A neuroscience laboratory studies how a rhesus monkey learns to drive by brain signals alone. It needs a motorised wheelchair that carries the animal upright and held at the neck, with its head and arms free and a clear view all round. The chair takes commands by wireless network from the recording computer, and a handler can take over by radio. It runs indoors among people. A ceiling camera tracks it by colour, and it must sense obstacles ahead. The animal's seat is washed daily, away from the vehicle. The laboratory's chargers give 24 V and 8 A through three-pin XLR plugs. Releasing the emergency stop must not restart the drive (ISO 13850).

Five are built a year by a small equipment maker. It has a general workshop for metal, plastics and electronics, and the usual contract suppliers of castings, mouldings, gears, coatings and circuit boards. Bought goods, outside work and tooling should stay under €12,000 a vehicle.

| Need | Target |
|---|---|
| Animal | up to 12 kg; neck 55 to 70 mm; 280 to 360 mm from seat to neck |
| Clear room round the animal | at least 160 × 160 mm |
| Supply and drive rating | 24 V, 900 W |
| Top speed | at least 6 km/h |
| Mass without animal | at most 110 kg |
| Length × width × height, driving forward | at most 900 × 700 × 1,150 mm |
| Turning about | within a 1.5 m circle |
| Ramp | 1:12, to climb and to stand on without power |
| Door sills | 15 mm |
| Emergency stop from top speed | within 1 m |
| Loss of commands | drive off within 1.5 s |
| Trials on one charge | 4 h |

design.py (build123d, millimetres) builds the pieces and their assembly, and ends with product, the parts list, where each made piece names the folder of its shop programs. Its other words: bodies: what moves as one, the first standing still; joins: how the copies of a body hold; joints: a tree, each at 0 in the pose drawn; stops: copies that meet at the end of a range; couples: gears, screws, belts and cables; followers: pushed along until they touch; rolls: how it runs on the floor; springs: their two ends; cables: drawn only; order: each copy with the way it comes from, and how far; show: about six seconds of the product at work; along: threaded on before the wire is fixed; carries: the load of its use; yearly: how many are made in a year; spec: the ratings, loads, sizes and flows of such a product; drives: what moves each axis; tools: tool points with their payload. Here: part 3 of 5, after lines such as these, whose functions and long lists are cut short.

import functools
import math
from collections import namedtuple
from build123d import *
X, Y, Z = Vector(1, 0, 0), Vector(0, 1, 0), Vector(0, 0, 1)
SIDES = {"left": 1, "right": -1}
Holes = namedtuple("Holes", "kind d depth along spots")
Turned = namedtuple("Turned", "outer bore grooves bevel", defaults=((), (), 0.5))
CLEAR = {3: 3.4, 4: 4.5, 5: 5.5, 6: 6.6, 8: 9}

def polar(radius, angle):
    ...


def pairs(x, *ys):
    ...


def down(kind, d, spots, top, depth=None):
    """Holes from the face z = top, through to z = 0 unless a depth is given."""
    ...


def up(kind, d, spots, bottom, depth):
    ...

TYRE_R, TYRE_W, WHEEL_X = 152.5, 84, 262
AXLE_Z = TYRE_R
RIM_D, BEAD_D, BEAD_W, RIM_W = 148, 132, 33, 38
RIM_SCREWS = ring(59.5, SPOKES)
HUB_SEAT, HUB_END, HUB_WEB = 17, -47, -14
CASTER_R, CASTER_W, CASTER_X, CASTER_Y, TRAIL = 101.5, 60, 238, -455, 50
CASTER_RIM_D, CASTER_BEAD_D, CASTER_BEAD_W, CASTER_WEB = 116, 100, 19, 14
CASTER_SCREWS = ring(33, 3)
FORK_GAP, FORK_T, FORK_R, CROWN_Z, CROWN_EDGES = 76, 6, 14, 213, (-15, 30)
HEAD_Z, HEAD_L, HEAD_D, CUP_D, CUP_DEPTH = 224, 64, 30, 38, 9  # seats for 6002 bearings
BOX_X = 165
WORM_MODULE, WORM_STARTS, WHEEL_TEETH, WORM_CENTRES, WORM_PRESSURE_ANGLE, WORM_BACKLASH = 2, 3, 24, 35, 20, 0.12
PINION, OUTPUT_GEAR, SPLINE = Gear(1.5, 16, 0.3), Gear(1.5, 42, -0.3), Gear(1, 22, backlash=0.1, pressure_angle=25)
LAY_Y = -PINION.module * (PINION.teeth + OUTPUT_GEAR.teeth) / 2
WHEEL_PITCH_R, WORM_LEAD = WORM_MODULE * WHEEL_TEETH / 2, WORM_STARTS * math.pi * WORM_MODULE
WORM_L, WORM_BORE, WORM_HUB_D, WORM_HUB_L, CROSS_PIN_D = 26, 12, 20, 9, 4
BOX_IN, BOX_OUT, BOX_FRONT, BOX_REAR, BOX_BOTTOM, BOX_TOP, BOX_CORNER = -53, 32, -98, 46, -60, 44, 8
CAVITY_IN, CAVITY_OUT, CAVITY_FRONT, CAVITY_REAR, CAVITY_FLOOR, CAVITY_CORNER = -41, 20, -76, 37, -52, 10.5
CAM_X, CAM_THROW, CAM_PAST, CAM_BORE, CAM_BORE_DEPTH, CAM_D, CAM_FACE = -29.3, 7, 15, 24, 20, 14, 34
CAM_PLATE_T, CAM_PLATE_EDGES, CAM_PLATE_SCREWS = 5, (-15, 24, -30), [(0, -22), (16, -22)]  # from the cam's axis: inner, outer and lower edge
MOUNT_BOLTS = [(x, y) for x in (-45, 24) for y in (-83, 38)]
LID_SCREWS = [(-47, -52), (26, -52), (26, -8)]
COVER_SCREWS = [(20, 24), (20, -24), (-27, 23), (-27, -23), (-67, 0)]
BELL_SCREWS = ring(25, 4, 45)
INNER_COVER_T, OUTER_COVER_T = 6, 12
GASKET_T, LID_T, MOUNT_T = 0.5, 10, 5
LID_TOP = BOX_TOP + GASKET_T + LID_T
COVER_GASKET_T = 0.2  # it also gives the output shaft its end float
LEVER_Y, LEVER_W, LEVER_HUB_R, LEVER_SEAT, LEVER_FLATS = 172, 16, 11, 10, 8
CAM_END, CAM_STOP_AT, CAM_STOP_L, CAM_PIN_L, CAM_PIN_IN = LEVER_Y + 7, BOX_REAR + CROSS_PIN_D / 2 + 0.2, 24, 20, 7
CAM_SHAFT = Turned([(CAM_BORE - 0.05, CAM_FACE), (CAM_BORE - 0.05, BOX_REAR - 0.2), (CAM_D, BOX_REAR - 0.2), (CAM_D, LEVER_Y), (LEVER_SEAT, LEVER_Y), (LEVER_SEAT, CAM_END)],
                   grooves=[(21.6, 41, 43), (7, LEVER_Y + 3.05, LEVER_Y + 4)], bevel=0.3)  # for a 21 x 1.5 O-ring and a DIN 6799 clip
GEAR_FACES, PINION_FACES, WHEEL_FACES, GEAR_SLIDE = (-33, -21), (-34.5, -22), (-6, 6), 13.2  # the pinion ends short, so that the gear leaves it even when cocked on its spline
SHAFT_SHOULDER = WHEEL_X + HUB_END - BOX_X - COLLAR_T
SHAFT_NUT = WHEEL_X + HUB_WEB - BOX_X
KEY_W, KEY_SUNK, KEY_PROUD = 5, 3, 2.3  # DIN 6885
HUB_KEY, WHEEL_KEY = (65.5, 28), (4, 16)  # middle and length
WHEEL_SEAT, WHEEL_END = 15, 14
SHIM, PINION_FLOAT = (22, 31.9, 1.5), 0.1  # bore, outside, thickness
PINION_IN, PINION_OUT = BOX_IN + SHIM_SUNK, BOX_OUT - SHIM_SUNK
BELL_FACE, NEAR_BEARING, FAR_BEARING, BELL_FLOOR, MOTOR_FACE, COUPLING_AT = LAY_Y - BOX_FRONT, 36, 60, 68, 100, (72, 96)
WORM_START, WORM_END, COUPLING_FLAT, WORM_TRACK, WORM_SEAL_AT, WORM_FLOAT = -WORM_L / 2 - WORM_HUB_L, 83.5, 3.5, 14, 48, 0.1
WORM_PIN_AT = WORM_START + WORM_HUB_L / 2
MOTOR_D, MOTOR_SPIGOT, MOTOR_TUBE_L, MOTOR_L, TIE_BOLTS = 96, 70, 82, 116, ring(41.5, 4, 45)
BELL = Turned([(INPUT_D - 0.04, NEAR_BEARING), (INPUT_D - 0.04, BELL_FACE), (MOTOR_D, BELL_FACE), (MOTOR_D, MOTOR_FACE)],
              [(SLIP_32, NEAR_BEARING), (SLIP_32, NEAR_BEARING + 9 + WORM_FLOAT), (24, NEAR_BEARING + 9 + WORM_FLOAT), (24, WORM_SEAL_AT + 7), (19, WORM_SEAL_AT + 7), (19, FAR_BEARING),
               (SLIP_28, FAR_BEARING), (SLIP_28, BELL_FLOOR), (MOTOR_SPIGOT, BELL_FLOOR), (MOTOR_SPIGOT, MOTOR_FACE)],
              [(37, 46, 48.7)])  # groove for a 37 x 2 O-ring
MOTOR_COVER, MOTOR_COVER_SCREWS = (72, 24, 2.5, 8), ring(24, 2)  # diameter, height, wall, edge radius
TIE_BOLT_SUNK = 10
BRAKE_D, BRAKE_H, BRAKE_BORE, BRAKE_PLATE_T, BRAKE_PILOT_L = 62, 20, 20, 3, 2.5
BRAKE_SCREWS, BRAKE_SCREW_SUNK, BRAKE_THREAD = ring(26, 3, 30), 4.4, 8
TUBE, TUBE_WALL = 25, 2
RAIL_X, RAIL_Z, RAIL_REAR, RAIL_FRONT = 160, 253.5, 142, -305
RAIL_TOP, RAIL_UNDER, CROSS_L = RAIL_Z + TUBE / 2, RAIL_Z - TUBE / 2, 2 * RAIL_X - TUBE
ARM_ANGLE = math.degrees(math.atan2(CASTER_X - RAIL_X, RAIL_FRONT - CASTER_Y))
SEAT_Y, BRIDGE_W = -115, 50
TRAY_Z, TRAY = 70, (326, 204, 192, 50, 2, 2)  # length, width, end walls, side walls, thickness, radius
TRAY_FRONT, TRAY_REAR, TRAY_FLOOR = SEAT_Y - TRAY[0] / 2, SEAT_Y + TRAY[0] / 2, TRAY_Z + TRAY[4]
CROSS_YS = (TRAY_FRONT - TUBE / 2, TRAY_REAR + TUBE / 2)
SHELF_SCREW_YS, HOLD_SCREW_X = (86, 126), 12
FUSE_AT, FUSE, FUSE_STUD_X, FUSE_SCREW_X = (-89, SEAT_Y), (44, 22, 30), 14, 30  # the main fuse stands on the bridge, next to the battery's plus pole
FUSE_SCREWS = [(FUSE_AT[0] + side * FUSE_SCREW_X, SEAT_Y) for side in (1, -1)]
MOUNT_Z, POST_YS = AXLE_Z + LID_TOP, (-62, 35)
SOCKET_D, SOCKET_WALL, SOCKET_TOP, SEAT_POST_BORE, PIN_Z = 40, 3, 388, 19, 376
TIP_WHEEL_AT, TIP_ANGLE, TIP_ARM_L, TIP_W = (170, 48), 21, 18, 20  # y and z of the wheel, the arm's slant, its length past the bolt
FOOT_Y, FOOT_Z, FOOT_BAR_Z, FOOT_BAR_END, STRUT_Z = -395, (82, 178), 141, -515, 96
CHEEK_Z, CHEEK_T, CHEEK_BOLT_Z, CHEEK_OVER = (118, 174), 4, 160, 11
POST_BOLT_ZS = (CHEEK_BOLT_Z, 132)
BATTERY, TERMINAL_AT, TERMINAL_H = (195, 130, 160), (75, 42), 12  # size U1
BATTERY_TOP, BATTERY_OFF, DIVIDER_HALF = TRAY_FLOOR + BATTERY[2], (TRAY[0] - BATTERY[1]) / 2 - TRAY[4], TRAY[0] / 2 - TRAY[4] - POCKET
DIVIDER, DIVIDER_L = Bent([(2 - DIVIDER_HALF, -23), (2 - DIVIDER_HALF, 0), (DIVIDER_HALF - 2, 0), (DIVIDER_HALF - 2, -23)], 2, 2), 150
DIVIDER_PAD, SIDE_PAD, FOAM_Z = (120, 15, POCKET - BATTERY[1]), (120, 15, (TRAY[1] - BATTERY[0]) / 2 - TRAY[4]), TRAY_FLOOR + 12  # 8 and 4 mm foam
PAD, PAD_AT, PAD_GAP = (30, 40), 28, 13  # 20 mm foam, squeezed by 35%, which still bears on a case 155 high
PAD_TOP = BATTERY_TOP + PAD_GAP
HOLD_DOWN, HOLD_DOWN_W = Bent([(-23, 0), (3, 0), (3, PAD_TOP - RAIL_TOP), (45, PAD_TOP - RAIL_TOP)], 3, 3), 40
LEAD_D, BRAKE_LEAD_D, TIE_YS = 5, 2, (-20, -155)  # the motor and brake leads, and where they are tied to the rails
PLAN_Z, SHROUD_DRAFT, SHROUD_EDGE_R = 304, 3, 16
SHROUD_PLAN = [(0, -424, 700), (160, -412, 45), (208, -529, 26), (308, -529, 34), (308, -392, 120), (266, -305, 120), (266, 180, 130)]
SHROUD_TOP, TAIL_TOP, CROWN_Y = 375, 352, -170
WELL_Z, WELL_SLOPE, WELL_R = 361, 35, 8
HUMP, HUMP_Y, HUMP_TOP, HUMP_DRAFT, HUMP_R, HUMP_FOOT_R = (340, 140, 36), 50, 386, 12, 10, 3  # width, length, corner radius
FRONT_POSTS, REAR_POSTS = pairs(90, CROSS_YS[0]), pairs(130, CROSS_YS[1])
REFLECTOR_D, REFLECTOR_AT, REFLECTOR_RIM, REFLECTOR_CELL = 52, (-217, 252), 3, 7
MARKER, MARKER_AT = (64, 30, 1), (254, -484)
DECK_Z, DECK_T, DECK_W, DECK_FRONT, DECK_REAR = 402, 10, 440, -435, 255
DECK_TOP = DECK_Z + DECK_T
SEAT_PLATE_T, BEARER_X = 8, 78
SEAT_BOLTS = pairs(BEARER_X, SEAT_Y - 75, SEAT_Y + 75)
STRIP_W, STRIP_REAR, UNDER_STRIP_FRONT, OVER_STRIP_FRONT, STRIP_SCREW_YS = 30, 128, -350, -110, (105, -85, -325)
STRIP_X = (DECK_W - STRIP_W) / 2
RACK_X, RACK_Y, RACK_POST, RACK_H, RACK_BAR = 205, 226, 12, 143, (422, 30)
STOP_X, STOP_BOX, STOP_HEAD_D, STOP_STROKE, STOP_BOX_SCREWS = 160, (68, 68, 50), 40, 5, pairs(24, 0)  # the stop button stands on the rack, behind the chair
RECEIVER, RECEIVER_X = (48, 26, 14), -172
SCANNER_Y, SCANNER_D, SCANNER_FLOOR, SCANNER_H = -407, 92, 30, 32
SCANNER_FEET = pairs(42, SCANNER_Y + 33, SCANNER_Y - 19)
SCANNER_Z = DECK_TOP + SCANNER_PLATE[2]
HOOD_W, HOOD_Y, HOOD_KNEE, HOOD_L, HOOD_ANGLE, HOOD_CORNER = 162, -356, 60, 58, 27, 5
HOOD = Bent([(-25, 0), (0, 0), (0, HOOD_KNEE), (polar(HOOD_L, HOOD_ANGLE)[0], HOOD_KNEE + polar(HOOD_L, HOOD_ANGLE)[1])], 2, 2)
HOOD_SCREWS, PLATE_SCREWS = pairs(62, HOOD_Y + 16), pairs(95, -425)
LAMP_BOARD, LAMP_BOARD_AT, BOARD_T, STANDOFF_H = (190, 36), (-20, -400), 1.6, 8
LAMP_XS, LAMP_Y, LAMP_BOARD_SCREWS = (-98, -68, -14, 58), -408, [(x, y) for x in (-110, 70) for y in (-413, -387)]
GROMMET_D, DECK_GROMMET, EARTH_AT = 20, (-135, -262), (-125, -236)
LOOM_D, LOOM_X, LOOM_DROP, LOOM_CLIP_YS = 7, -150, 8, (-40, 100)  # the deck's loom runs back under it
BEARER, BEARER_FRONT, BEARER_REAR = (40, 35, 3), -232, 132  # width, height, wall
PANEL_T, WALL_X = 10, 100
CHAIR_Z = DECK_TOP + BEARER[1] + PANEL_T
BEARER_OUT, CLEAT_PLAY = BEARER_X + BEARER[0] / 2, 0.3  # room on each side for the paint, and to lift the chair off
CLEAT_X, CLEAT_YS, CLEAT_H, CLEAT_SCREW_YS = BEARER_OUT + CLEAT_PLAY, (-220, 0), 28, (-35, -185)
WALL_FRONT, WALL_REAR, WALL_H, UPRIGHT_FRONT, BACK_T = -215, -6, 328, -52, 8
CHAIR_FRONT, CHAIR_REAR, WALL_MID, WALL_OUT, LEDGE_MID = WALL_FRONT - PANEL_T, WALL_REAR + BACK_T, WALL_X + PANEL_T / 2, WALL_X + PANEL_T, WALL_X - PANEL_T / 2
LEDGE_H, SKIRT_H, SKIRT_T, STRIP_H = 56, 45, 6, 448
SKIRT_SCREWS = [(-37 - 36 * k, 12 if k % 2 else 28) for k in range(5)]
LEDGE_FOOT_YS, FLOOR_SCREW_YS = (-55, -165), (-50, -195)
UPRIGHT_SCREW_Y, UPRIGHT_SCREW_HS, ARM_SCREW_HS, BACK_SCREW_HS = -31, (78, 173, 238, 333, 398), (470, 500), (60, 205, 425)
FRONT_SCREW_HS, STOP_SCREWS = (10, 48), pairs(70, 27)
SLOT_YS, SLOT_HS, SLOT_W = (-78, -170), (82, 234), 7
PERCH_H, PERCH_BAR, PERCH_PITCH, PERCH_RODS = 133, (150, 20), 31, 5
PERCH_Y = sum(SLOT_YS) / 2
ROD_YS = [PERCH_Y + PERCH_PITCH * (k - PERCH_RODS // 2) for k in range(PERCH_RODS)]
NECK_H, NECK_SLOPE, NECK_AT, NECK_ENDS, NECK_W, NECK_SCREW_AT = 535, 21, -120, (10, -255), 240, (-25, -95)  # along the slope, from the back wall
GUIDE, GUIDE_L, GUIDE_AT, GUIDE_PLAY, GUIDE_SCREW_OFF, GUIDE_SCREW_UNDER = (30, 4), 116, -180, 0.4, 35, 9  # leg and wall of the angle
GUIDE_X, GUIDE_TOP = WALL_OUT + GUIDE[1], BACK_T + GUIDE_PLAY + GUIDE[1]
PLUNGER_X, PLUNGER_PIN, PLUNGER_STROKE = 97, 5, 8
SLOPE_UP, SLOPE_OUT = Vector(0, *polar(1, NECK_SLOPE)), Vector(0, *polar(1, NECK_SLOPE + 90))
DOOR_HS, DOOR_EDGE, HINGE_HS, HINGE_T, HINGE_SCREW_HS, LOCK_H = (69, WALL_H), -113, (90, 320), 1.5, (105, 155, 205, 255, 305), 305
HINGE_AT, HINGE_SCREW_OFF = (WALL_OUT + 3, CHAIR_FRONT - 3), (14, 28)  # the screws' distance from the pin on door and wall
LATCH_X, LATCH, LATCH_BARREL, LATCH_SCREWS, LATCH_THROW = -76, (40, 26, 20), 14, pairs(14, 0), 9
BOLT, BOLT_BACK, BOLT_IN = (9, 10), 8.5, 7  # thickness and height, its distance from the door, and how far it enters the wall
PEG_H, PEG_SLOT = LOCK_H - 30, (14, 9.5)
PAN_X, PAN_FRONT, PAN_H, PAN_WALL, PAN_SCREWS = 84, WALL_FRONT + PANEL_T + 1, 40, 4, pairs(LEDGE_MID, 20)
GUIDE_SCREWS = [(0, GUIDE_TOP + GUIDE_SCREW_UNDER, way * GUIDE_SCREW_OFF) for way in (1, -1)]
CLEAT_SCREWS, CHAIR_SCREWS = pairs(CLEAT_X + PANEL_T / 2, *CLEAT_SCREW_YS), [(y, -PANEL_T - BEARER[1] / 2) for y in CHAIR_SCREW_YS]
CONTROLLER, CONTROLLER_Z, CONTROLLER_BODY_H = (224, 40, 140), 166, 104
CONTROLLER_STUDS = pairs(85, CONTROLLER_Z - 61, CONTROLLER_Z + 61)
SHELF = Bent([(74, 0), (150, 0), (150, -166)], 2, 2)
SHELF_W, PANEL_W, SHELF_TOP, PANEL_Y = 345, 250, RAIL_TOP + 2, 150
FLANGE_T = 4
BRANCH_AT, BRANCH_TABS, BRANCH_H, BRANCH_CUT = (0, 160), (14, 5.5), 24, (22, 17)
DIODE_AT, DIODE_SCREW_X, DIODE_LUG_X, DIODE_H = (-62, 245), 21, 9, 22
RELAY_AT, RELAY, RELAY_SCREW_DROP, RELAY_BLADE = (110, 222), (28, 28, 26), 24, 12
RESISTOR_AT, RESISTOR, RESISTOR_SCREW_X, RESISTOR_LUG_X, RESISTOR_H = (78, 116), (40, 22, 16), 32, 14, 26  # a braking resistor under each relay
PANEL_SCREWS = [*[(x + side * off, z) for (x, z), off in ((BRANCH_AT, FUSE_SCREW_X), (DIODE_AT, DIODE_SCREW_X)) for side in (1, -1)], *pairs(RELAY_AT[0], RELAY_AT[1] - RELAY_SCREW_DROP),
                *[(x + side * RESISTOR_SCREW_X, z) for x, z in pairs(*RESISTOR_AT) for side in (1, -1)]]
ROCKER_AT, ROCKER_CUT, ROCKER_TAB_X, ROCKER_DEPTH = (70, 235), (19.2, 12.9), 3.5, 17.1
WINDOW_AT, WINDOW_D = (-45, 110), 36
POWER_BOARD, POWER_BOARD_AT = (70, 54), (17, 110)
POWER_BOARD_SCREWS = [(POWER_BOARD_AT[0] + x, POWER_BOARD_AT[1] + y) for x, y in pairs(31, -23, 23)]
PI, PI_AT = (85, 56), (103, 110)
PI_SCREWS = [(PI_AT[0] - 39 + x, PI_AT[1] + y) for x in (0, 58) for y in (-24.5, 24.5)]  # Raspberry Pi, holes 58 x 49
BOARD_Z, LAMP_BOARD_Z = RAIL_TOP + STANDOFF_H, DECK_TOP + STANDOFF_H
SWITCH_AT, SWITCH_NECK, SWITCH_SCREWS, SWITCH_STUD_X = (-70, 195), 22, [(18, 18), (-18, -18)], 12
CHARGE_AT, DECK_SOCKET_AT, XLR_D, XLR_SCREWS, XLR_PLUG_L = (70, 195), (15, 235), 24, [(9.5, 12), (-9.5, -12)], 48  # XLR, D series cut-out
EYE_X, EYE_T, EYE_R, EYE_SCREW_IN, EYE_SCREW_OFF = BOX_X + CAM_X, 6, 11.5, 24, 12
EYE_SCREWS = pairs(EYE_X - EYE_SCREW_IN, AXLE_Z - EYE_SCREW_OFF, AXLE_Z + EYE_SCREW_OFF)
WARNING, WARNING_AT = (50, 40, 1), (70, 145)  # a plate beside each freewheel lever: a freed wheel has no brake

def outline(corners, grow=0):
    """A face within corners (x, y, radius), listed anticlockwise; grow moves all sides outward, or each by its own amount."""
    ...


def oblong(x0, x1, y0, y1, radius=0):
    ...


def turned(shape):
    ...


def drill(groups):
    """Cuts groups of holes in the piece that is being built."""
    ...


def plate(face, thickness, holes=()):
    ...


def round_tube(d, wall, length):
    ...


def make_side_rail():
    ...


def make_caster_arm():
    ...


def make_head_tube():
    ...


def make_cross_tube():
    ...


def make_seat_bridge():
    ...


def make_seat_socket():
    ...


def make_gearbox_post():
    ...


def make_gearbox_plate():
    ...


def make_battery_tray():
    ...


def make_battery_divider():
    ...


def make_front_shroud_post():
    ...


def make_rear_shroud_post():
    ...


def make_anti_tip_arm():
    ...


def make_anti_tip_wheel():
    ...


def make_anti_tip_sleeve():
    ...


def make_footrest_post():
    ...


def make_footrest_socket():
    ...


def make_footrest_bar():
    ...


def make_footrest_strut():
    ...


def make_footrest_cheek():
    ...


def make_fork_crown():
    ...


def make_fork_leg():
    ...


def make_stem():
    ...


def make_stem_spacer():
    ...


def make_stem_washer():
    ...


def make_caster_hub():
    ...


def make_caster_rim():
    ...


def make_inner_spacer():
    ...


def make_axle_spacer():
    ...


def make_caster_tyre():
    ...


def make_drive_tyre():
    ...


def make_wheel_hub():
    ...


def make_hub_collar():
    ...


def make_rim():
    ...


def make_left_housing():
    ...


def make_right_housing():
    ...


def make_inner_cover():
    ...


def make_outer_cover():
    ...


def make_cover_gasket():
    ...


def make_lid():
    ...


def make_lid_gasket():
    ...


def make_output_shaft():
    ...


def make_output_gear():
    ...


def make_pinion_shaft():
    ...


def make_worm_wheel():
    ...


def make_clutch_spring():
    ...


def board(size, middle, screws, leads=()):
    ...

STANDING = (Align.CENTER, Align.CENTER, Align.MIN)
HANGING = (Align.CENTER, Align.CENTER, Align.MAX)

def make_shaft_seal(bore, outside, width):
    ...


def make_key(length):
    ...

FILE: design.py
def make_computer():
    with BuildPart() as computer:
        add(board(PI, PI_AT, PI_SCREWS))
        for x, y, size in ((34, 19, (17, 13, 15)), (34, 1, (17, 13, 15)), (32, -18, (21, 16, 13)), (-10, 24.5, (50, 5, 8)), (-12, 3, (14, 14, 1.5)), (-32, -25, (8, 6, 3))):
            with Locations((x, y, BOARD_T)):
                Box(*size, align=STANDING)
    return computer.part


def make_receiver():
    with BuildPart() as receiver:
        Box(*RECEIVER, align=STANDING)
        fillet(receiver.edges().filter_by(Axis.Z), 3)
    return receiver.part


def make_scanner_base():
    feet = [(x, y - SCANNER_Y) for x, y in SCANNER_FEET]
    with BuildPart() as base:
        with BuildSketch(Plane.XY.offset(SCANNER_FLOOR - 4)):
            add(oblong(-50, 50, -40, 44, 14))
        extrude(amount=4)
        with BuildSketch(Plane.XY.offset(SCANNER_FLOOR - 11)):
            add(oblong(-48, 48, -26, 40, 4))
        extrude(amount=BOARD_T)
        with Locations(*feet):
            Cylinder(3, SCANNER_FLOOR, align=STANDING)
        with Locations((0, 0, SCANNER_FLOOR - 10)):
            Cylinder(20, 8, align=STANDING)
        drill([up("tap", 3, feet, 0, 8), down("drill", 30, [(0, 0)], SCANNER_FLOOR, 8)])
    return base.part


def make_scanner_head():
    with BuildPart() as head:
        with BuildSketch(Plane.XZ):
            add(outline([(0, -8), (14.95, -8), (14.95, 1), (SCANNER_D / 2, 1), (SCANNER_D / 2 - 1, SCANNER_H, 3), (0, SCANNER_H)]))
        revolve(axis=Axis.Z)
        drill([Holes("drill", d, 16, -Y, [(x, SCANNER_D / 2, SCANNER_H / 2)]) for x, d in ((-17, 9), (17, 14))])
    return head.part


def make_lamp():
    with BuildPart() as lamp:
        with BuildSketch(Plane.XZ):
            add(outline([(0, 0), (2.9, 0), (2.9, 1), (2.5, 1), (2.5, 8.6, 2.35), (0, 8.6)]))
        revolve(axis=Axis.Z)
        with Locations(*pairs(1.27, 0)):
            Box(0.5, 0.5, 4, align=HANGING)
    return lamp.part


def make_reflector():
    """A field of prism cells within a raised rim."""
    lens_r = REFLECTOR_D / 2 - REFLECTOR_RIM
    with BuildPart() as cell:
        with BuildSketch():
            RegularPolygon(REFLECTOR_CELL / 2 - 0.2, 6, major_radius=False)
        extrude(amount=0.8, taper=60)
    with BuildPart() as reflector:
        Cylinder(REFLECTOR_D / 2, 6, align=STANDING)
        fillet(reflector.edges().sort_by(Axis.Z)[-1], 2)
        with Locations((0, 0, 6)):
            Hole(lens_r, 1)
        with Locations(*[Pos(0, 0, 5) * spot for spot in HexLocations(REFLECTOR_CELL / 2, 7, 7) if spot.position.length < lens_r - 0.6 * REFLECTOR_CELL]):
            add(cell.part)
    return reflector.part


def make_warning_plate():
    return plate(oblong(-WARNING[0] / 2, WARNING[0] / 2, -WARNING[1] / 2, WARNING[1] / 2, 3), WARNING[2])


def make_grommet(hole, panel):
    d, wide = hole - 6, round(1.15 * hole)
    return turned(Turned([(wide, -2), (wide, 0), (hole, 0), (hole, panel), (wide, panel), (wide, panel + 2)], [(d, -2), (d, panel + 2)]))


def make_tube_plug(width=TUBE, height=TUBE, wall=TUBE_WALL):
    """Its ribs are drawn as a plain shank, as they lie when pressed in"""
    with BuildPart() as plug:
        with BuildSketch():
            RectangleRounded(width, height, wall + 1)
        extrude(amount=4)
        with BuildSketch():
            RectangleRounded(width - 2 * wall, height - 2 * wall, 1.5)
            Rectangle(width - 2 * wall - 4, height - 2 * wall - 4, mode=Mode.SUBTRACT)
        extrude(amount=-11)
    return plug.part


def make_star_knob():
    with BuildPart() as knob:
        with BuildSketch(Plane.XY.offset(13)):
            Circle(18)
            with PolarLocations(22, 7):
                Circle(6.5, mode=Mode.SUBTRACT)
        extrude(amount=14)
        fillet(knob.edges().group_by(Axis.Z)[-1], 1.5)
        Cylinder(7.5, 13, align=STANDING)
        Cylinder(3, 20, align=HANGING)
    return knob.part


def make_thumb_screw():
    return turned(Turned([(5, -20), (5, 0), (10, 0), (10, 7.5), (20, 7.5), (20, 11.5)]))


def make_neck_plunger():
    """Its origin lies under its collar."""
    with BuildPart() as body:
        add(hexagon(14, 5))
        add(turned(Turned([(10, -GUIDE[1]), (10, 16)])))
        Hole(PLUNGER_PIN / 2 + 0.02)
    return body.part


def make_plunger_knob():
    tip = 1 - GUIDE_TOP
    return turned(Turned([(PLUNGER_PIN, tip), (PLUNGER_PIN, 16), (13, 16), (13, 26), (23, 26), (23, 33), (9, 33), (9, 37)], bevel=1))


def make_door_latch():
    """Its origin lies on the door's inner face, through which the key barrel looks out."""
    with BuildPart() as latch:
        Box(*LATCH, align=HANGING)
        fillet(latch.edges().filter_by(Axis.Z), 3)
        Cylinder(LATCH_BARREL / 2, PANEL_T + 1, align=STANDING)
        with Locations((0, 0, PANEL_T + 1)):
            Box(1.6, 8, PANEL_T, align=HANGING, mode=Mode.SUBTRACT)
        with BuildSketch(Plane.XY.offset(0.05 - BOLT_BACK)):
            add(oblong(-LATCH[0], LATCH_THROW, -BOLT[1] / 2 - 0.05, BOLT[1] / 2 + 0.05))
        extrude(amount=-BOLT[0] - 0.1, mode=Mode.SUBTRACT)
        drill([down("tap", 4, LATCH_SCREWS, 0, 7)])
    return latch.part


def make_latch_bolt():
    """The slope of its nose rides over the wall's edge as the door is pushed shut."""
    nose, back = -WALL_X - BOLT_IN - LATCH_X, -BOLT_BACK - BOLT[0]
    with BuildPart() as bolt:
        with BuildSketch(Plane.XZ):
            Polygon((nose, -BOLT_BACK), (nose, -BOLT_BACK - 0.5), (nose + BOLT_IN + 1, back), (0, back), (0, -BOLT_BACK), align=None)
        extrude(amount=BOLT[1] / 2, both=True)
    return bolt.part


def hinge_leaf(on_door):
    """One leaf of the door's continuous hinge, about the pin; the wall's leaf holds the pin and every other knuckle."""
    length, knuckles, off = HINGE_HS[1] - HINGE_HS[0], 9, 3
    step = length / knuckles
    with BuildPart() as leaf:
        with BuildSketch():
            add(oblong(-28, -3.2, off - HINGE_T, off) if on_door else oblong(-off, HINGE_T - off, 3.2, 38))
        extrude(amount=length)
        for k in range(on_door, knuckles, 2):
            with BuildSketch(Plane.XY.offset(k * step + 0.1)):
                Circle(off)
                add(oblong(-4, 0, off - HINGE_T, off - 0.1) if on_door else oblong(0.1 - off, HINGE_T - off, 0, 4))
            extrude(amount=step - 0.2)
        Cylinder(1.55 if on_door else 1.5, length, align=STANDING, mode=Mode.SUBTRACT if on_door else Mode.ADD)
        spots = [(-HINGE_SCREW_OFF[0], off, h - HINGE_HS[0]) if on_door else (-off, HINGE_SCREW_OFF[1], h - HINGE_HS[0]) for h in HINGE_SCREW_HS]
        drill([Holes("drill", CLEAR[4], HINGE_T, -Y if on_door else X, spots)])
    return leaf.part


def make_door_leaf():
    return hinge_leaf(True)


def make_wall_leaf():
    return hinge_leaf(False)


# ---------------------------------------------------------------- standard parts
BEARINGS = {"608": (8, 12.5, 13.1, 22, 7), "6001": (12, 17.1, 17.7, 28, 8), "6002": (15, 20.4, 21, 32, 9), "6201": (12, 18.4, 19, 32, 10), "6204": (20, 28.6, 29.2, 47, 14)}


def make_bearing_ring(size, outer):
    bore, d = BEARINGS[size][2:4] if outer else BEARINGS[size][:2]
    width = BEARINGS[size][4]
    return turned(Turned([(d, 0), (d, width)], [(bore, 0), (bore, width)], bevel=0.3))


def screw(d, length, head, key, key_depth, top):
    """A shank under a head given as (r, z, corner radius) from its underside outward, with a hexagon socket."""
    with BuildPart() as part:
        with BuildSketch(Plane.XZ):
            add(outline([(0, -length), (0.38 * d, -length), (d / 2, 0.12 * d - length), *head, (0, top)]))
        revolve(axis=Axis.Z)
        with BuildSketch(Plane.XY.offset(top)):
            RegularPolygon(key / 2, 6, major_radius=False)
        extrude(amount=-key_depth, mode=Mode.SUBTRACT)
    return part.part


def make_cap_screw(d, length):  # ISO 4762
    head, key = {4: (7, 3), 5: (8.5, 4), 8: (13, 6)}[d]
    return screw(d, length, [(d / 2, 0), (head / 2, 0), (head / 2, 0.9 * d), (head / 2 - 0.09 * d, d)], key, 0.55 * d, d)


def make_button_screw(d, length):  # ISO 7380
    head, key = {3: (5.7, 2), 4: (7.6, 2.5), 5: (9.5, 3), 6: (10.5, 4)}[d]
    return screw(d, length, [(d / 2, 0), (head / 2, 0), (head / 2, 0.08 * d), (0.38 * head, 0.55 * d, 0.5 * d)], key, 0.35 * d, 0.55 * d)


def make_sunk_screw(d, length):  # ISO 10642
    return screw(d, length, [(d / 2, -0.62 * d), (1.12 * d, 0)], {3: 2, 5: 3}[d], 0.4 * d, 0)


def make_pan_screw(d, length, head, height):  # ISO 7045
    with BuildPart() as part:
        with BuildSketch(Plane.XZ):
            add(outline([(0, -length), (0.3 * d, -length), (d / 2, 0.4 * d - length), (d / 2, 0), (head / 2, 0), (head / 2, height, height / 2), (0, height)]))
        revolve(axis=Axis.Z)
        with BuildSketch(Plane.XY.offset(height)):
            Rectangle(d, d / 5)
            Rectangle(d / 5, d)
        extrude(amount=-height / 2, mode=Mode.SUBTRACT)
    return part.part


def hexagon(flats, height):
    with BuildPart() as part:
        with BuildSketch():
            RegularPolygon(flats / 2, 6, major_radius=False)
        extrude(amount=height)
        add(turned(Turned([(flats, 0, 0), (1.16 * flats, 0.06 * flats, 0), (1.16 * flats, height - 0.06 * flats, 0), (flats, height, 0)])), mode=Mode.INTERSECT)
    return part.part


def make_hex_bolt(length):  # ISO 4017 or ISO 4014, M8
    with BuildPart() as bolt:
        add(hexagon(13, 5.3))
        add(turned(Turned([(8, -length), (8, 1, 0)], bevel=0.6)))
    return bolt.part


def make_lock_nut(d):  # ISO 7040
    flats, height, overall = {5: (8, 4.7, 6.2), 8: (13, 6.8, 9.2), 12: (18, 10.8, 14.4)}[d]
    with BuildPart() as nut:
        add(hexagon(flats, height))
        with Locations((0, 0, height)):
            Cone(0.47 * flats, 0.4 * flats, overall - height, align=STANDING)
        Hole(d / 2)
    return nut.part


def make_washer(bore, outside, thickness):  # ISO 7089
    return round_tube(outside, (outside - bore) / 2, thickness)


def make_e_clip(groove, outside, thickness):  # DIN 6799
    with BuildPart() as clip:
        with BuildSketch():
            Circle(outside / 2)
            Circle(groove / 2, mode=Mode.SUBTRACT)
            add(oblong(0, outside, -0.42 * groove, 0.42 * groove), mode=Mode.SUBTRACT)
        extrude(amount=thickness)
    return clip.part


def make_o_ring(bore, cord):
    with BuildPart() as o_ring:
        Torus((bore + cord) / 2, cord / 2)
    return o_ring.part


def make_pin(d, length):
    return turned(Turned([(d, 0), (d, length)]))


def make_standoff():
    return round_tube(4.2, 0.85, STANDOFF_H)


# ---------------------------------------------------------------- where the copies stand; left comes before right
def at(origin, z=Z, x=None):
    return Plane(origin, x_dir=x, z_dir=z).location if x is not None else Plane(origin, x_dir=Y if abs(z.X) > 0.9 else X, z_dir=z).location


def both(places):
    return [place for side in SIDES.values() for place in places(side)]


def level(spots, height, z=Z, base=Location()):
    return [base * at((x, y, height), z) for x, y in spots]


def along(base, *heights):
    return [base * Pos(0, 0, height) for height in heights]


def in_box(side, x=0, y=0, z=0):
    return Vector(side * (BOX_X + x), y, AXLE_Z + z)


def on_box(side, bottom, thickness):
    """A flat piece on the gearbox; the right one is the left one turned over."""
    return at(in_box(side, z=bottom + thickness * (side < 0)), Z * side, X * side)


def output_axis(side):
    return at(in_box(side), X * side, -Y)


def wheel_axis(side):
    return output_axis(side) * Pos(0, 0, WHEEL_X - BOX_X)


def pinion_axis(side):
    return at(in_box(side, y=LAY_Y), X * side, Y) * Rot(0, 0, 180 / PINION.teeth)


def motor_axis(side):
    return at(in_box(side, y=LAY_Y, z=-WORM_CENTRES), -Y, X)


def worm_axis(side):
    """Turned so that a thread of the worm lies in a gap of its wheel."""
    gap = -side * math.radians(180 / PINION.teeth) * WHEEL_PITCH_R
    return motor_axis(side) * Rot(0, 0, 90 - 360 * (gap + WORM_L / 2) / WORM_LEAD)


def cam_axis(side):
    """With the drive engaged, the cam's pin lies inboard and its lever stands up."""
    inboard, below = polar(1, CAM_PAST)
    return at(in_box(side, CAM_X), Y, Vector(-side * inboard, 0, -below))


def cam_plate_seat(side):
    return at(in_box(side, CAM_X, BOX_REAR + CAM_PLATE_T * (side > 0)), -Y * side, X * side)


def guide_seat(side):
    return NECK * at((side * GUIDE_X, GUIDE_AT, GUIDE_TOP), -Y * side, -X * side)


def on_panel(spot, way=-1, off=0):
    """On the rear panel, facing in or out."""
    return at((spot[0], PANEL_Y + off, spot[1]), Y * way)


def swivel_axis(side, height=0):
    return at((side * CASTER_X, CASTER_Y, height))


def caster_axis(side, way=1):
    return at((side * CASTER_X, CASTER_Y + TRAIL, CASTER_R), X * side * way, Z)


def tip_axis(side):
    return at((side * (RAIL_X + TUBE / 2), *TIP_WHEEL_AT), X * side)


def arm_way(side):
    return Vector(side * polar(1, ARM_ANGLE)[1], -polar(1, ARM_ANGLE)[0], 0)


def tip_arm(side):
    return at((side * RAIL_X, *TIP_WHEEL_AT), Vector(0, *polar(1, 90 + TIP_ANGLE)), Vector(0, *polar(1, 180 + TIP_ANGLE)))


def chair_side(side, inner, thickness=PANEL_T):
    return at((inner if side > 0 else -inner - thickness, 0, CHAIR_Z), X, Y)


def side_screws(side, face, spots):
    return [at((side * face, y, CHAIR_Z + h), X * side) for y, h in spots]


def end_screws(y, way, spots):
    return [at((x, y, CHAIR_Z + h), Y * way) for x, h in spots]


def reflector_way(side):
    return Vector(side * polar(1, SHROUD_DRAFT)[0], 0, polar(1, SHROUD_DRAFT)[1])


NECK = at((0, WALL_REAR, CHAIR_Z + NECK_H), SLOPE_OUT)
SWITCH, CHARGE, DECK_SOCKET = (on_panel(spot, 1) for spot in (SWITCH_AT, CHARGE_AT, DECK_SOCKET_AT))
RELAYS = [on_panel(spot) for spot in pairs(*RELAY_AT)]
HOOD_FOOT = at((0, HOOD_Y, SCANNER_Z), Z, -Y)
PLUNGER, DOOR_LATCH = NECK * Pos(-PLUNGER_X, GUIDE_AT, GUIDE_TOP), at((LATCH_X, WALL_FRONT, CHAIR_Z + LOCK_H), -Y)
RACK_TOP, FORK_OUT = DECK_TOP + RACK_H + DECK_T, FORK_GAP / 2 + FORK_T
SIDE_X = SHROUD_PLAN[-1][0] + (PLAN_Z - REFLECTOR_AT[1]) * math.tan(math.radians(SHROUD_DRAFT))
SWIVEL_BEARINGS = both(lambda s: along(swivel_axis(s, HEAD_Z), 0, HEAD_L - CUP_DEPTH))
CASTER_BEARINGS = both(lambda s: [caster_axis(s, way) * Pos(0, 0, CASTER_WEB - 7) for way in (1, -1)])
OUTPUT_BEARINGS = both(lambda s: along(output_axis(s), CAVITY_IN - 14, CAVITY_OUT))
PINION_BEARINGS = both(lambda s: along(pinion_axis(s), PINION_IN, PINION_OUT - 10))
WORM_BEARINGS, COUPLING_BEARINGS = both(lambda s: along(worm_axis(s), NEAR_BEARING)), both(lambda s: along(worm_axis(s), FAR_BEARING))

CHEEK_BOLTS = [(FOOT_Y, CHEEK_BOLT_Z), *[(CROSS_YS[0], z) for z in POST_BOLT_ZS]]
INNER_FACE, OUTER_FACE = BOX_IN - COVER_GASKET_T - INNER_COVER_T, BOX_OUT + COVER_GASKET_T + OUTER_COVER_T
BATTERIES = [at((0, SEAT_Y - way * BATTERY_OFF, TRAY_FLOOR), Z, X * way) for way in (1, -1)]
HOLD_DOWNS = [at((0, TRAY_FRONT, RAIL_TOP), Z, Y), at((0, TRAY_REAR, RAIL_TOP), Z, -Y)]

PLACES = {
    "Side rail": both(lambda s: [at((s * RAIL_X, RAIL_REAR, RAIL_Z), -Y, X * s)]),
    "Caster arm": both(lambda s: [at((s * RAIL_X, RAIL_FRONT, RAIL_Z), arm_way(s), Z.cross(arm_way(s)) * s)]),
    "Head tube": both(lambda s: [swivel_axis(s, HEAD_Z)]),
    "Cross tube": [at((-CROSS_L / 2, y, RAIL_Z), X) for y in CROSS_YS],
    "Seat bridge": [at((-CROSS_L / 2, SEAT_Y, RAIL_Z), X)],
    "Seat socket": [at((0, SEAT_Y, RAIL_TOP))],
    "Gearbox post": both(lambda s: [at((s * RAIL_X, y, MOUNT_Z + MOUNT_T)) for y in POST_YS]),
    "Gearbox plate": both(lambda s: [on_box(s, LID_TOP, MOUNT_T)]),
    "Battery tray": [at((0, SEAT_Y, TRAY_Z))],
    "Battery divider": [at((0, SEAT_Y, TRAY_FLOOR - DIVIDER.path[0][1]), Z, Y)],
    "Front shroud post": level(FRONT_POSTS, RAIL_TOP),
    "Rear shroud post": level(REAR_POSTS, RAIL_TOP),
    "Anti-tip arm": both(lambda s: [tip_arm(s)]),
    "Anti-tip sleeve": both(lambda s: [tip_axis(s)]),
    "Anti-tip wheel": both(lambda s: along(tip_axis(s), 2.25)),
    "Anti-tip washer": both(lambda s: along(tip_axis(s), TIP_W + 2.5, -TUBE - 1.6)),
    "Anti-tip bolt": both(lambda s: along(tip_axis(s), TIP_W + 4.1)),
    "Anti-tip nut": both(lambda s: [tip_axis(s) * at((0, 0, -TUBE - 1.6), -Z)]),
    "Footrest post": [at((0, CROSS_YS[0], TRAY_Z))],
    "Footrest socket": [at((0, FOOT_Y, FOOT_Z[0]))],
    "Footrest bar": [at((0, FOOT_Y - TUBE / 2, FOOT_BAR_Z), -Y)],
    "Footrest strut": [at((0, FOOT_Y + TUBE / 2, STRUT_Z), Y)],
    "Footrest cheek": [at((x, FOOT_Y, CHEEK_BOLT_Z), X) for x in (TUBE / 2, -TUBE / 2 - CHEEK_T)],
    "Footrest bolt": [at((-TUBE / 2 - CHEEK_T, y, z), -X) for y, z in CHEEK_BOLTS],
    "Footrest nut": [at((TUBE / 2 + CHEEK_T, y, z), X) for y, z in CHEEK_BOLTS],
    "Rail plug": both(lambda s: [at((s * RAIL_X, RAIL_REAR, RAIL_Z), Y)]),
    "Anti-tip plug": both(lambda s: [tip_arm(s) * at((0, 0, -TIP_ARM_L), -Z)]),
    "Footrest plug": [at((0, FOOT_BAR_END, FOOT_BAR_Z), -Y), at((0, FOOT_Y, FOOT_Z[1])), at((0, FOOT_Y, FOOT_Z[0]), -Z), at((0, CROSS_YS[0], TRAY_Z), -Z)],

    "Fork crown": both(lambda s: [swivel_axis(s, CROWN_Z)]),
    "Fork leg": both(lambda s: [swivel_axis(s) * at((x, 0, 0), X) for x in (FORK_GAP / 2, -FORK_OUT)]),
    "Stem": both(lambda s: [swivel_axis(s, CROWN_Z)]),
    "Swivel bearing inner": SWIVEL_BEARINGS,
    "Swivel bearing outer": SWIVEL_BEARINGS,
    "Stem spacer": both(lambda s: [swivel_axis(s, HEAD_Z + CUP_DEPTH)]),
    "Stem washer": both(lambda s: [swivel_axis(s, HEAD_Z + HEAD_L)]),
    "Stem nut": both(lambda s: [swivel_axis(s, HEAD_Z + HEAD_L + 3)]),
    "Caster hub": both(lambda s: [caster_axis(s)]),
    "Caster rim": both(lambda s: [caster_axis(s, -1)]),
    "Caster tyre": both(lambda s: [caster_axis(s)]),
    "Caster hub screw": both(lambda s: level(CASTER_SCREWS, CASTER_WEB, Z, caster_axis(s))),
    "Caster hub nut": both(lambda s: level(CASTER_SCREWS, -CASTER_WEB, -Z, caster_axis(s))),
    "Caster bearing inner": CASTER_BEARINGS,
    "Caster bearing outer": CASTER_BEARINGS,
    "Inner spacer": both(lambda s: along(caster_axis(s), 7 - CASTER_WEB)),
    "Axle spacer": both(lambda s: [caster_axis(s, way) * Pos(0, 0, CASTER_WEB) for way in (1, -1)]),
    "Axle bolt": both(lambda s: along(caster_axis(s), FORK_OUT)),
    "Axle nut": both(lambda s: along(caster_axis(s, -1), FORK_OUT)),

    "Wheel hub": both(lambda s: [wheel_axis(s)]),
    "Rim": both(lambda s: [wheel_axis(s)]),
    "Drive tyre": both(lambda s: [wheel_axis(s)]),
    "Rim screw": both(lambda s: level(RIM_SCREWS, -RIM_W, -Z, wheel_axis(s))),
    "Hub collar": both(lambda s: along(output_axis(s), SHAFT_SHOULDER)),
    "Hub key": both(lambda s: [output_axis(s) * Pos(HUB_SEAT / 2 - KEY_SUNK, 0, HUB_KEY[0])]),
    "Hub washer": both(lambda s: along(output_axis(s), SHAFT_NUT)),
    "Hub nut": both(lambda s: along(output_axis(s), SHAFT_NUT + 2.5)),

    "Left housing": [at(in_box(1))],
    "Right housing": [at(in_box(-1))],
    "Inner cover": both(lambda s: [at(in_box(s, INNER_FACE), X * s)]),
    "Outer cover": both(lambda s: [at(in_box(s, OUTER_FACE), -X * s)]),
    "Cover gasket": both(lambda s: [at(in_box(s, x), X * s) for x in (BOX_IN - COVER_GASKET_T, BOX_OUT)]),
    "Inner cover screw": both(lambda s: [at(in_box(s, INNER_FACE, y, z), -X * s) for y, z in COVER_SCREWS]),
    "Outer cover screw": both(lambda s: [at(in_box(s, OUTER_FACE, y, z), X * s) for y, z in COVER_SCREWS]),
    "Lid gasket": both(lambda s: [on_box(s, BOX_TOP, GASKET_T)]),
    "Lid": both(lambda s: [on_box(s, BOX_TOP + GASKET_T, LID_T)]),
    "Lid screw": both(lambda s: [at(in_box(s, x, y, LID_TOP)) for x, y in LID_SCREWS]),
    "Mount bolt": both(lambda s: [at(in_box(s, x, y, LID_TOP + MOUNT_T)) for x, y in MOUNT_BOLTS]),
    "Output shaft": both(lambda s: [output_axis(s)]),
    "Output gear": both(lambda s: [output_axis(s)]),
    "Clutch spring": both(lambda s: along(output_axis(s), GEAR_FACES[1])),
    "Output bearing inner": OUTPUT_BEARINGS,
    "Output bearing outer": OUTPUT_BEARINGS,
    "Output seal": both(lambda s: along(output_axis(s), BOX_OUT + COVER_GASKET_T + 3)),
    "Pinion shaft": both(lambda s: [pinion_axis(s)]),
    "Worm wheel": both(lambda s: [pinion_axis(s)]),
    "Worm wheel key": both(lambda s: [pinion_axis(s) * Pos(WHEEL_SEAT / 2 - KEY_SUNK, 0, WHEEL_KEY[0])]),
    "Wheel spacer": both(lambda s: [pinion_axis(s)]),
    "Pinion bearing inner": PINION_BEARINGS,
    "Pinion bearing outer": PINION_BEARINGS,
    "Pinion shim": both(lambda s: along(pinion_axis(s), PINION_IN - SHIM[2], PINION_OUT)),
    "Worm": both(lambda s: [worm_axis(s)]),
    "Worm shaft": both(lambda s: [worm_axis(s)]),
    "Worm pin": both(lambda s: [worm_axis(s) * at((-WORM_HUB_D / 2, 0, WORM_PIN_AT), X)]),
    "Worm bearing inner": WORM_BEARINGS,
    "Worm bearing outer": WORM_BEARINGS,
    "Coupling bearing inner": COUPLING_BEARINGS,
    "Coupling bearing outer": COUPLING_BEARINGS,
    "Worm seal": both(lambda s: along(motor_axis(s), WORM_SEAL_AT)),
    "Worm clip": both(lambda s: along(worm_axis(s), BELL_FLOOR)),
    "Motor bell": both(lambda s: [motor_axis(s)]),
    "Bell seal": both(lambda s: along(motor_axis(s), sum(BELL.grooves[0][1:]) / 2)),
    "Bell screw": both(lambda s: level(BELL_SCREWS, BELL_FLOOR, Z, motor_axis(s))),
    "Coupling": both(lambda s: along(worm_axis(s), COUPLING_AT[0])),
    "Motor stator": both(lambda s: along(motor_axis(s), MOTOR_FACE)),
    "Motor brush end": both(lambda s: along(motor_axis(s), MOTOR_FACE)),
    "Motor rotor": both(lambda s: along(worm_axis(s), MOTOR_FACE)),
    "Tie bolt": both(lambda s: level(TIE_BOLTS, MOTOR_FACE + MOTOR_L - TIE_BOLT_SUNK, Z, motor_axis(s))),
    "Parking brake": both(lambda s: along(motor_axis(s), MOTOR_FACE + MOTOR_L)),
    "Brake disc": both(lambda s: along(worm_axis(s), MOTOR_FACE + MOTOR_L)),
    "Brake screw": both(lambda s: level(BRAKE_SCREWS, MOTOR_FACE + MOTOR_L + BRAKE_H - BRAKE_SCREW_SUNK, Z, motor_axis(s))),
    "Motor cover": both(lambda s: along(motor_axis(s), MOTOR_FACE + MOTOR_L)),
    "Motor cover screw": both(lambda s: level(MOTOR_COVER_SCREWS, MOTOR_FACE + MOTOR_L + MOTOR_COVER[1], Z, motor_axis(s))),
    "Cam shaft": both(lambda s: [cam_axis(s)]),
    "Cam pin": both(lambda s: [cam_axis(s) * Pos(CAM_THROW, 0, CAM_FACE + CAM_PIN_IN - CAM_PIN_L)]),
    "Cam stop pin": both(lambda s: [cam_axis(s) * at((1 - CAM_D / 2, 0, CAM_STOP_AT), X)]),
    "Cam plate": both(lambda s: [cam_plate_seat(s)]),
    "Cam plate screw": both(lambda s: [at(in_box(s, CAM_X + x, BOX_REAR + CAM_PLATE_T, z), Y) for x, z in CAM_PLATE_SCREWS]),
    "Cam seal": both(lambda s: along(cam_axis(s), sum(CAM_SHAFT.grooves[0][1:]) / 2)),
    "Cam eye": both(lambda s: [at((s * EYE_X, PANEL_Y + SHELF.t, AXLE_Z), Y, X * s)]),
    "Eye screw": [on_panel(spot, 1, SHELF.t + EYE_T) for spot in EYE_SCREWS],
    "Eye nut": [on_panel(spot) for spot in EYE_SCREWS],
    "Freewheel lever": both(lambda s: [cam_axis(s) * Pos(0, 0, LEVER_Y) * Rot(0, 0, 90 * s)]),
    "Lever clip": both(lambda s: along(cam_axis(s), CAM_SHAFT.grooves[1][1])),

    "Battery": BATTERIES,
    "Terminal boot": [place for battery in BATTERIES for place in level(pairs(*TERMINAL_AT), BATTERY[2], Z, battery)],
    "Hold down": HOLD_DOWNS,
    "Battery pad": [strap * Pos(PAD_AT, 0, PAD_TOP - RAIL_TOP) for strap in HOLD_DOWNS],
    "Divider pad": [at((0, SEAT_Y + way * DIVIDER_HALF, FOAM_Z), -Y * way) for way in (-1, 1)],
    "Side pad": both(lambda s: [at((s * (TRAY[1] / 2 - TRAY[4]), SEAT_Y + way * BATTERY_OFF, FOAM_Z), X * s) for way in (-1, 1)]),
    "Cross rivet nut": level(pairs(HOLD_SCREW_X, *CROSS_YS), RAIL_TOP),
    "Rail rivet nut": both(lambda s: level([(s * RAIL_X, y) for y in SHELF_SCREW_YS], RAIL_TOP)),
    "Bridge rivet nut": level(FUSE_SCREWS, RAIL_TOP),
    "Cable tie": both(lambda s: [at((s * (RAIL_X + LEAD_D / 2 + 0.1), y, RAIL_Z), -Y) for y in TIE_YS]),
    "Hold down screw": level(pairs(HOLD_SCREW_X, *CROSS_YS), RAIL_TOP + HOLD_DOWN.t),
    "Controller": [at((0, TRAY_REAR, CONTROLLER_Z))],
    "Controller stud": [at((x, TRAY_REAR - TRAY[4], z), Y) for x, z in CONTROLLER_STUDS],
    "Controller nut": [at((x, TRAY_REAR + 4, z), Y) for x, z in CONTROLLER_STUDS],
    "Shelf": [at((0, 0, RAIL_TOP), Z, Y)],
    "Shelf screw": level(pairs(RAIL_X, *SHELF_SCREW_YS), SHELF_TOP),
    "Shelf grommet": level([WINDOW_AT], RAIL_TOP),
    "Shelf standoff": level(POWER_BOARD_SCREWS + PI_SCREWS, RAIL_TOP),
    "Power board": level([POWER_BOARD_AT], BOARD_Z),
    "Computer": level([PI_AT], BOARD_Z),
    "Board screw": level(POWER_BOARD_SCREWS + PI_SCREWS, BOARD_Z + BOARD_T),
    "Main fuse": level([FUSE_AT], RAIL_TOP),
    "Fuse screw": level(FUSE_SCREWS, RAIL_TOP + FLANGE_T),
    "Branch fuses": [on_panel(BRANCH_AT)],
    "Return diode": [on_panel(DIODE_AT)],
    "Precharge resistor": [on_panel(DIODE_AT) * at((0, 0, DIODE_H - 6), X)],
    "Stop relay": RELAYS,
    "Braking resistor": [on_panel(spot) for spot in pairs(*RESISTOR_AT)],
    "Panel screw": [on_panel(spot, 1, SHELF.t) for spot in PANEL_SCREWS],
    "Panel nut": [on_panel(spot, -1, -FLANGE_T) for spot in PANEL_SCREWS],
    "Logic switch": [on_panel(ROCKER_AT, 1, SHELF.t)],
    "Warning plate": [on_panel(spot, 1, SHELF.t) for spot in pairs(*WARNING_AT)],
    "Disconnect": [SWITCH],
    "Disconnect key": [SWITCH],
    "Disconnect screw": level(SWITCH_SCREWS, SHELF.t, Z, SWITCH),
    "Charge socket": [CHARGE],
    "Deck socket": [DECK_SOCKET],
    "Socket screw": [place for socket in (CHARGE, DECK_SOCKET) for place in level(XLR_SCREWS, SHELF.t, Z, socket)],
    "Deck plug": [DECK_SOCKET],

    "Shroud": [Location()],
    "Shroud washer": level(FRONT_POSTS, WELL_Z) + level(REAR_POSTS, HUMP_TOP),
    "Shroud screw": level(FRONT_POSTS, WELL_Z + 1.6) + level(REAR_POSTS, HUMP_TOP + 1.6),
    "Reflector": both(lambda s: [at((s * SIDE_X, *REFLECTOR_AT), reflector_way(s))]),
    "Marker": level(pairs(*MARKER_AT), SHROUD_TOP),

    "Seat post": [at((0, SEAT_Y, RAIL_TOP))],
    "Seat plate": [at((0, SEAT_Y, DECK_Z - SEAT_PLATE_T))],
    "Post pin": [at((0, SEAT_Y - SOCKET_D / 2, PIN_Z), Y)],
    "Deck": [at((0, 0, DECK_Z))],
    "Deck grommet": level([DECK_GROMMET], DECK_Z),
    "Loom clip": level([(LOOM_X, y) for y in LOOM_CLIP_YS], DECK_Z),
    "Earth screw": level([EARTH_AT], DECK_TOP),
    "Under strip": level(pairs(STRIP_X, 0), DECK_Z - DECK_T),
    "Over strip": level(pairs(STRIP_X, 0), DECK_TOP),
    "Long strip screw": level(pairs(STRIP_X, *STRIP_SCREW_YS[:2]), DECK_TOP + DECK_T),
    "Short strip screw": level(pairs(STRIP_X, STRIP_SCREW_YS[2]), DECK_TOP),
    "Rack post": level(pairs(RACK_X, RACK_Y), DECK_TOP),
    "Rack bar": level([(0, RACK_Y)], RACK_TOP - DECK_T),
    "Rack foot screw": level(pairs(RACK_X, RACK_Y), DECK_Z, -Z),
    "Rack bar screw": level(pairs(RACK_X, RACK_Y), RACK_TOP),
    "Rear marker": level([(0, RACK_Y)], RACK_TOP),
    "Receiver": level([(RECEIVER_X, RACK_Y)], RACK_TOP),
    "Stop box": level([(STOP_X, RACK_Y)], RACK_TOP),
    "Stop button": level([(STOP_X, RACK_Y)], RACK_TOP + STOP_BOX[2]),
    "Stop box screw": level([(STOP_X + x, RACK_Y + y) for x, y in STOP_BOX_SCREWS], RACK_TOP - DECK_T, -Z),
    "Scanner plate": [at((0, 0, DECK_TOP))],
    "Scanner plate screw": level(PLATE_SCREWS, SCANNER_Z),
    "Scanner base": level([(0, SCANNER_Y)], SCANNER_Z),
    "Scanner head": level([(0, SCANNER_Y)], SCANNER_Z + SCANNER_FLOOR),
    "Scanner screw": level(SCANNER_FEET, DECK_TOP, -Z),
    "Hood": [HOOD_FOOT],
    "Hood peak": [HOOD_FOOT * Pos(0, 0, HOOD_KNEE) * Rot(0, -HOOD_ANGLE, 0) * at((HOOD_L, 0, HOOD.t), Z, -Y)],
    "Hood screw": level(HOOD_SCREWS, SCANNER_Z + HOOD.t),
    "Lamp standoff": level(LAMP_BOARD_SCREWS, DECK_TOP),
    "Lamp board": level([LAMP_BOARD_AT], LAMP_BOARD_Z),
    "Lamp board screw": level(LAMP_BOARD_SCREWS, LAMP_BOARD_Z + BOARD_T),
    "Lamp": level([(x, LAMP_Y) for x in LAMP_XS], LAMP_BOARD_Z + BOARD_T),

    "Bearer": both(lambda s: [at((s * BEARER_X, BEARER_REAR, DECK_TOP + BEARER[1] / 2), -Y)]),
    "Bearer plug": [at((s * BEARER_X, y, DECK_TOP + BEARER[1] / 2), way) for s in SIDES.values() for y, way in ((BEARER_FRONT, -Y), (BEARER_REAR, Y))],
    "Bearer rivet nut": both(lambda s: side_screws(s, BEARER_OUT, CHAIR_SCREWS)),
    "Seat bolt": level(SEAT_BOLTS, DECK_TOP + BEARER[2]),
    "Chair plate": [at((0, 0, CHAIR_Z - PANEL_T))],
    "Chair cleat": both(lambda s: [chair_side(s, CLEAT_X)]),
    "Cleat screw": level(CLEAT_SCREWS, CHAIR_Z - PANEL_T - CLEAT_H, -Z),
    "Chair screw": both(lambda s: side_screws(s, CLEAT_X + PANEL_T, CHAIR_SCREWS)),
    "Ledge": both(lambda s: [chair_side(s, WALL_X - PANEL_T)]),
    "Ledge screw": level(pairs(LEDGE_MID, *LEDGE_FOOT_YS), CHAIR_Z - PANEL_T, -Z),
    "Left wall": [chair_side(1, WALL_X)],
    "Right wall": [chair_side(-1, WALL_X)],
    "Skirt plate": both(lambda s: [chair_side(s, WALL_OUT, SKIRT_T)]),
    "Skirt screw": both(lambda s: side_screws(s, WALL_OUT + SKIRT_T, SKIRT_SCREWS)),
    "Upright": both(lambda s: [chair_side(s, WALL_OUT)]),
    "Upright screw": both(lambda s: side_screws(s, WALL_OUT + PANEL_T, [(UPRIGHT_SCREW_Y, h) for h in UPRIGHT_SCREW_HS + ARM_SCREW_HS])),
    "Neck arm": both(lambda s: [chair_side(s, WALL_X)]),
    "Back wall": [at((0, CHAIR_REAR, CHAIR_Z), -Y)],
    "Back screw": end_screws(CHAIR_REAR, 1, pairs(WALL_MID, *BACK_SCREW_HS)),
    "Front plate": [at((0, WALL_FRONT, CHAIR_Z), -Y)],
    "Front screw": end_screws(CHAIR_FRONT, -1, pairs(WALL_MID, *FRONT_SCREW_HS)),
    "Pan stop": [at((0, WALL_FRONT + PANEL_T, CHAIR_Z), -Y)],
    "Stop screw": end_screws(CHAIR_FRONT, -1, STOP_SCREWS),
    "Waste pan": [at((0, 0, CHAIR_Z))],
    "Pan thumb screw": end_screws(WALL_REAR + PANEL_T, 1, PAN_SCREWS),
    "Floor grid": [at((0, 0, CHAIR_Z + LEDGE_H))],
    "Floor screw": level(pairs(LEDGE_MID, *FLOOR_SCREW_YS), CHAIR_Z + LEDGE_H + PANEL_T),
    "Perch bar": both(lambda s: [chair_side(s, WALL_X - PANEL_T) * Pos(PERCH_Y, PERCH_H)]),
    "Perch rod": [at((PANEL_T - WALL_X, y, CHAIR_Z + PERCH_H), X) for y in ROD_YS],
    "Star knob": both(lambda s: side_screws(s, WALL_OUT, [(y, PERCH_H) for y in SLOT_YS])),
    "Rear neck plate": [NECK],
    "Front neck plate": [NECK],
    "Neck screw": level(pairs(WALL_MID, *NECK_SCREW_AT), BACK_T, Z, NECK),
    "Neck guide": both(lambda s: [guide_seat(s)]),
    "Guide screw": both(lambda s: [guide_seat(s) * at(spot, -X) for spot in GUIDE_SCREWS]),
    "Neck plunger": [PLUNGER],
    "Plunger knob": [PLUNGER],
    "Door": [at((0, WALL_FRONT, CHAIR_Z), -Y)],
    "Door leaf": level([HINGE_AT], CHAIR_Z + HINGE_HS[0]),
    "Wall leaf": level([HINGE_AT], CHAIR_Z + HINGE_HS[0]),
    "Door leaf screw": end_screws(CHAIR_FRONT - HINGE_T, -1, [(HINGE_AT[0] - HINGE_SCREW_OFF[0], h) for h in HINGE_SCREW_HS]),
    "Wall leaf screw": side_screws(1, WALL_OUT + HINGE_T, [(HINGE_AT[1] + HINGE_SCREW_OFF[1], h) for h in HINGE_SCREW_HS]),
    "Door latch": [DOOR_LATCH],
    "Latch bolt": [DOOR_LATCH],
    "Latch screw": level(LATCH_SCREWS, PANEL_T, Z, DOOR_LATCH),
    "Door peg": end_screws(WALL_FRONT, -1, [(-WALL_MID, PEG_H)]),
}


def placed(name, piece):
    return [place * piece for place in PLACES[name]]


if __name__ == "__main__":
    assembly = Compound(children=[
        *placed("Side rail", make_side_rail()),  # Side rail
        *placed("Caster arm", make_caster_arm()),  # Caster arm
        *placed("Head tube", make_head_tube()),  # Head tube
        *placed("Cross tube", make_cross_tube()),  # Cross tube
        *placed("Seat bridge", make_seat_bridge()),  # Seat bridge
        *placed("Seat socket", make_seat_socket()),  # Seat socket
        *placed("Gearbox post", make_gearbox_post()),  # Gearbox post
        *placed("Gearbox plate", make_gearbox_plate()),  # Gearbox plate
        *placed("Battery tray", make_battery_tray()),  # Battery tray
        *placed("Battery divider", make_battery_divider()),  # Battery divider
        *placed("Front shroud post", make_front_shroud_post()),  # Front shroud post
        *placed("Rear shroud post", make_rear_shroud_post()),  # Rear shroud post
        *placed("Anti-tip arm", make_anti_tip_arm()),  # Anti-tip arm
        *placed("Anti-tip sleeve", make_anti_tip_sleeve()),  # Anti-tip sleeve
        *placed("Anti-tip wheel", make_anti_tip_wheel()),  # Anti-tip wheel
        *placed("Anti-tip washer", make_washer(8.4, 16, 1.6)),  # Anti-tip washer
        *placed("Anti-tip bolt", make_hex_bolt(65)),  # Anti-tip bolt
        *placed("Anti-tip nut", make_lock_nut(8)),  # Anti-tip nut
        *placed("Footrest post", make_footrest_post()),  # Footrest post
        *placed("Footrest socket", make_footrest_socket()),  # Footrest socket
        *placed("Footrest bar", make_footrest_bar()),  # Footrest bar
        *placed("Footrest strut", make_footrest_strut()),  # Footrest strut
        *placed("Footrest cheek", make_footrest_cheek()),  # Footrest cheek
        *placed("Footrest bolt", make_hex_bolt(45)),  # Footrest bolt
        *placed("Footrest nut", make_lock_nut(8)),  # Footrest nut
        *placed("Rail plug", make_tube_plug()),  # Rail plug
        *placed("Anti-tip plug", make_tube_plug()),  # Anti-tip plug
        *placed("Footrest plug", make_tube_plug()),  # Footrest plug
        *placed("Fork crown", make_fork_crown()),  # Fork crown
        *placed("Fork leg", make_fork_leg()),  # Fork leg
        *placed("Stem", make_stem()),  # Stem
        *placed("Swivel bearing inner", make_bearing_ring("6002", False)),  # Swivel bearing inner
        *placed("Swivel bearing outer", make_bearing_ring("6002", True)),  # Swivel bearing outer
        *placed("Stem spacer", make_stem_spacer()),  # Stem spacer

        *placed("Stem washer", make_stem_washer()),  # Stem washer
        *placed("Stem nut", make_lock_nut(12)),  # Stem nut
        *placed("Caster hub", make_caster_hub()),  # Caster hub
        *placed("Caster rim", make_caster_rim()),  # Caster rim
        *placed("Caster tyre", make_caster_tyre()),  # Caster tyre
        *placed("Caster hub screw", make_cap_screw(5, 35)),  # Caster hub screw
        *placed("Caster hub nut", make_lock_nut(5)),  # Caster hub nut
        *placed("Caster bearing inner", make_bearing_ring("608", False)),  # Caster bearing inner
        *placed("Caster bearing outer", make_bearing_ring("608", True)),  # Caster bearing outer
        *placed("Inner spacer", make_inner_spacer()),  # Inner spacer
        *placed("Axle spacer", make_axle_spacer()),  # Axle spacer
        *placed("Axle bolt", make_hex_bolt(100)),  # Axle bolt
        *placed("Axle nut", make_lock_nut(8)),  # Axle nut
        *placed("Wheel hub", make_wheel_hub()),  # Wheel hub
        *placed("Rim", make_rim()),  # Rim
        *placed("Drive tyre", make_drive_tyre()),  # Drive tyre
        *placed("Rim screw", make_cap_screw(4, 45)),  # Rim screw
        *placed("Hub collar", make_hub_collar()),  # Hub collar
        *placed("Hub key", make_key(HUB_KEY[1])),  # Hub key
        *placed("Hub washer", make_washer(13, 24, 2.5)),  # Hub washer
        *placed("Hub nut", make_lock_nut(12)),  # Hub nut
        *placed("Left housing", make_left_housing()),  # Left housing
        *placed("Right housing", make_right_housing()),  # Right housing
        *placed("Inner cover", make_inner_cover()),  # Inner cover
        *placed("Outer cover", make_outer_cover()),  # Outer cover
        *placed("Cover gasket", make_cover_gasket()),  # Cover gasket
        *placed("Inner cover screw", make_button_screw(5, 16)),  # Inner cover screw
        *placed("Outer cover screw", make_cap_screw(5, 20)),  # Outer cover screw
        *placed("Lid gasket", make_lid_gasket()),  # Lid gasket
        *placed("Lid", make_lid()),  # Lid
        *placed("Lid screw", make_cap_screw(5, 20)),  # Lid screw
        *placed("Mount bolt", make_cap_screw(8, 30)),  # Mount bolt
        *placed("Output shaft", make_output_shaft()),  # Output shaft
        *placed("Output gear", make_output_gear()),  # Output gear
        *placed("Clutch spring", make_clutch_spring()),  # Clutch spring
        *placed("Output bearing inner", make_bearing_ring("6204", False)),  # Output bearing inner
        *placed("Output bearing outer", make_bearing_ring("6204", True)),  # Output bearing outer
        *placed("Output seal", make_shaft_seal(20, 35, 7)),  # Output seal
        *placed("Pinion shaft", make_pinion_shaft()),  # Pinion shaft
        *placed("Worm wheel", make_worm_wheel()),  # Worm wheel
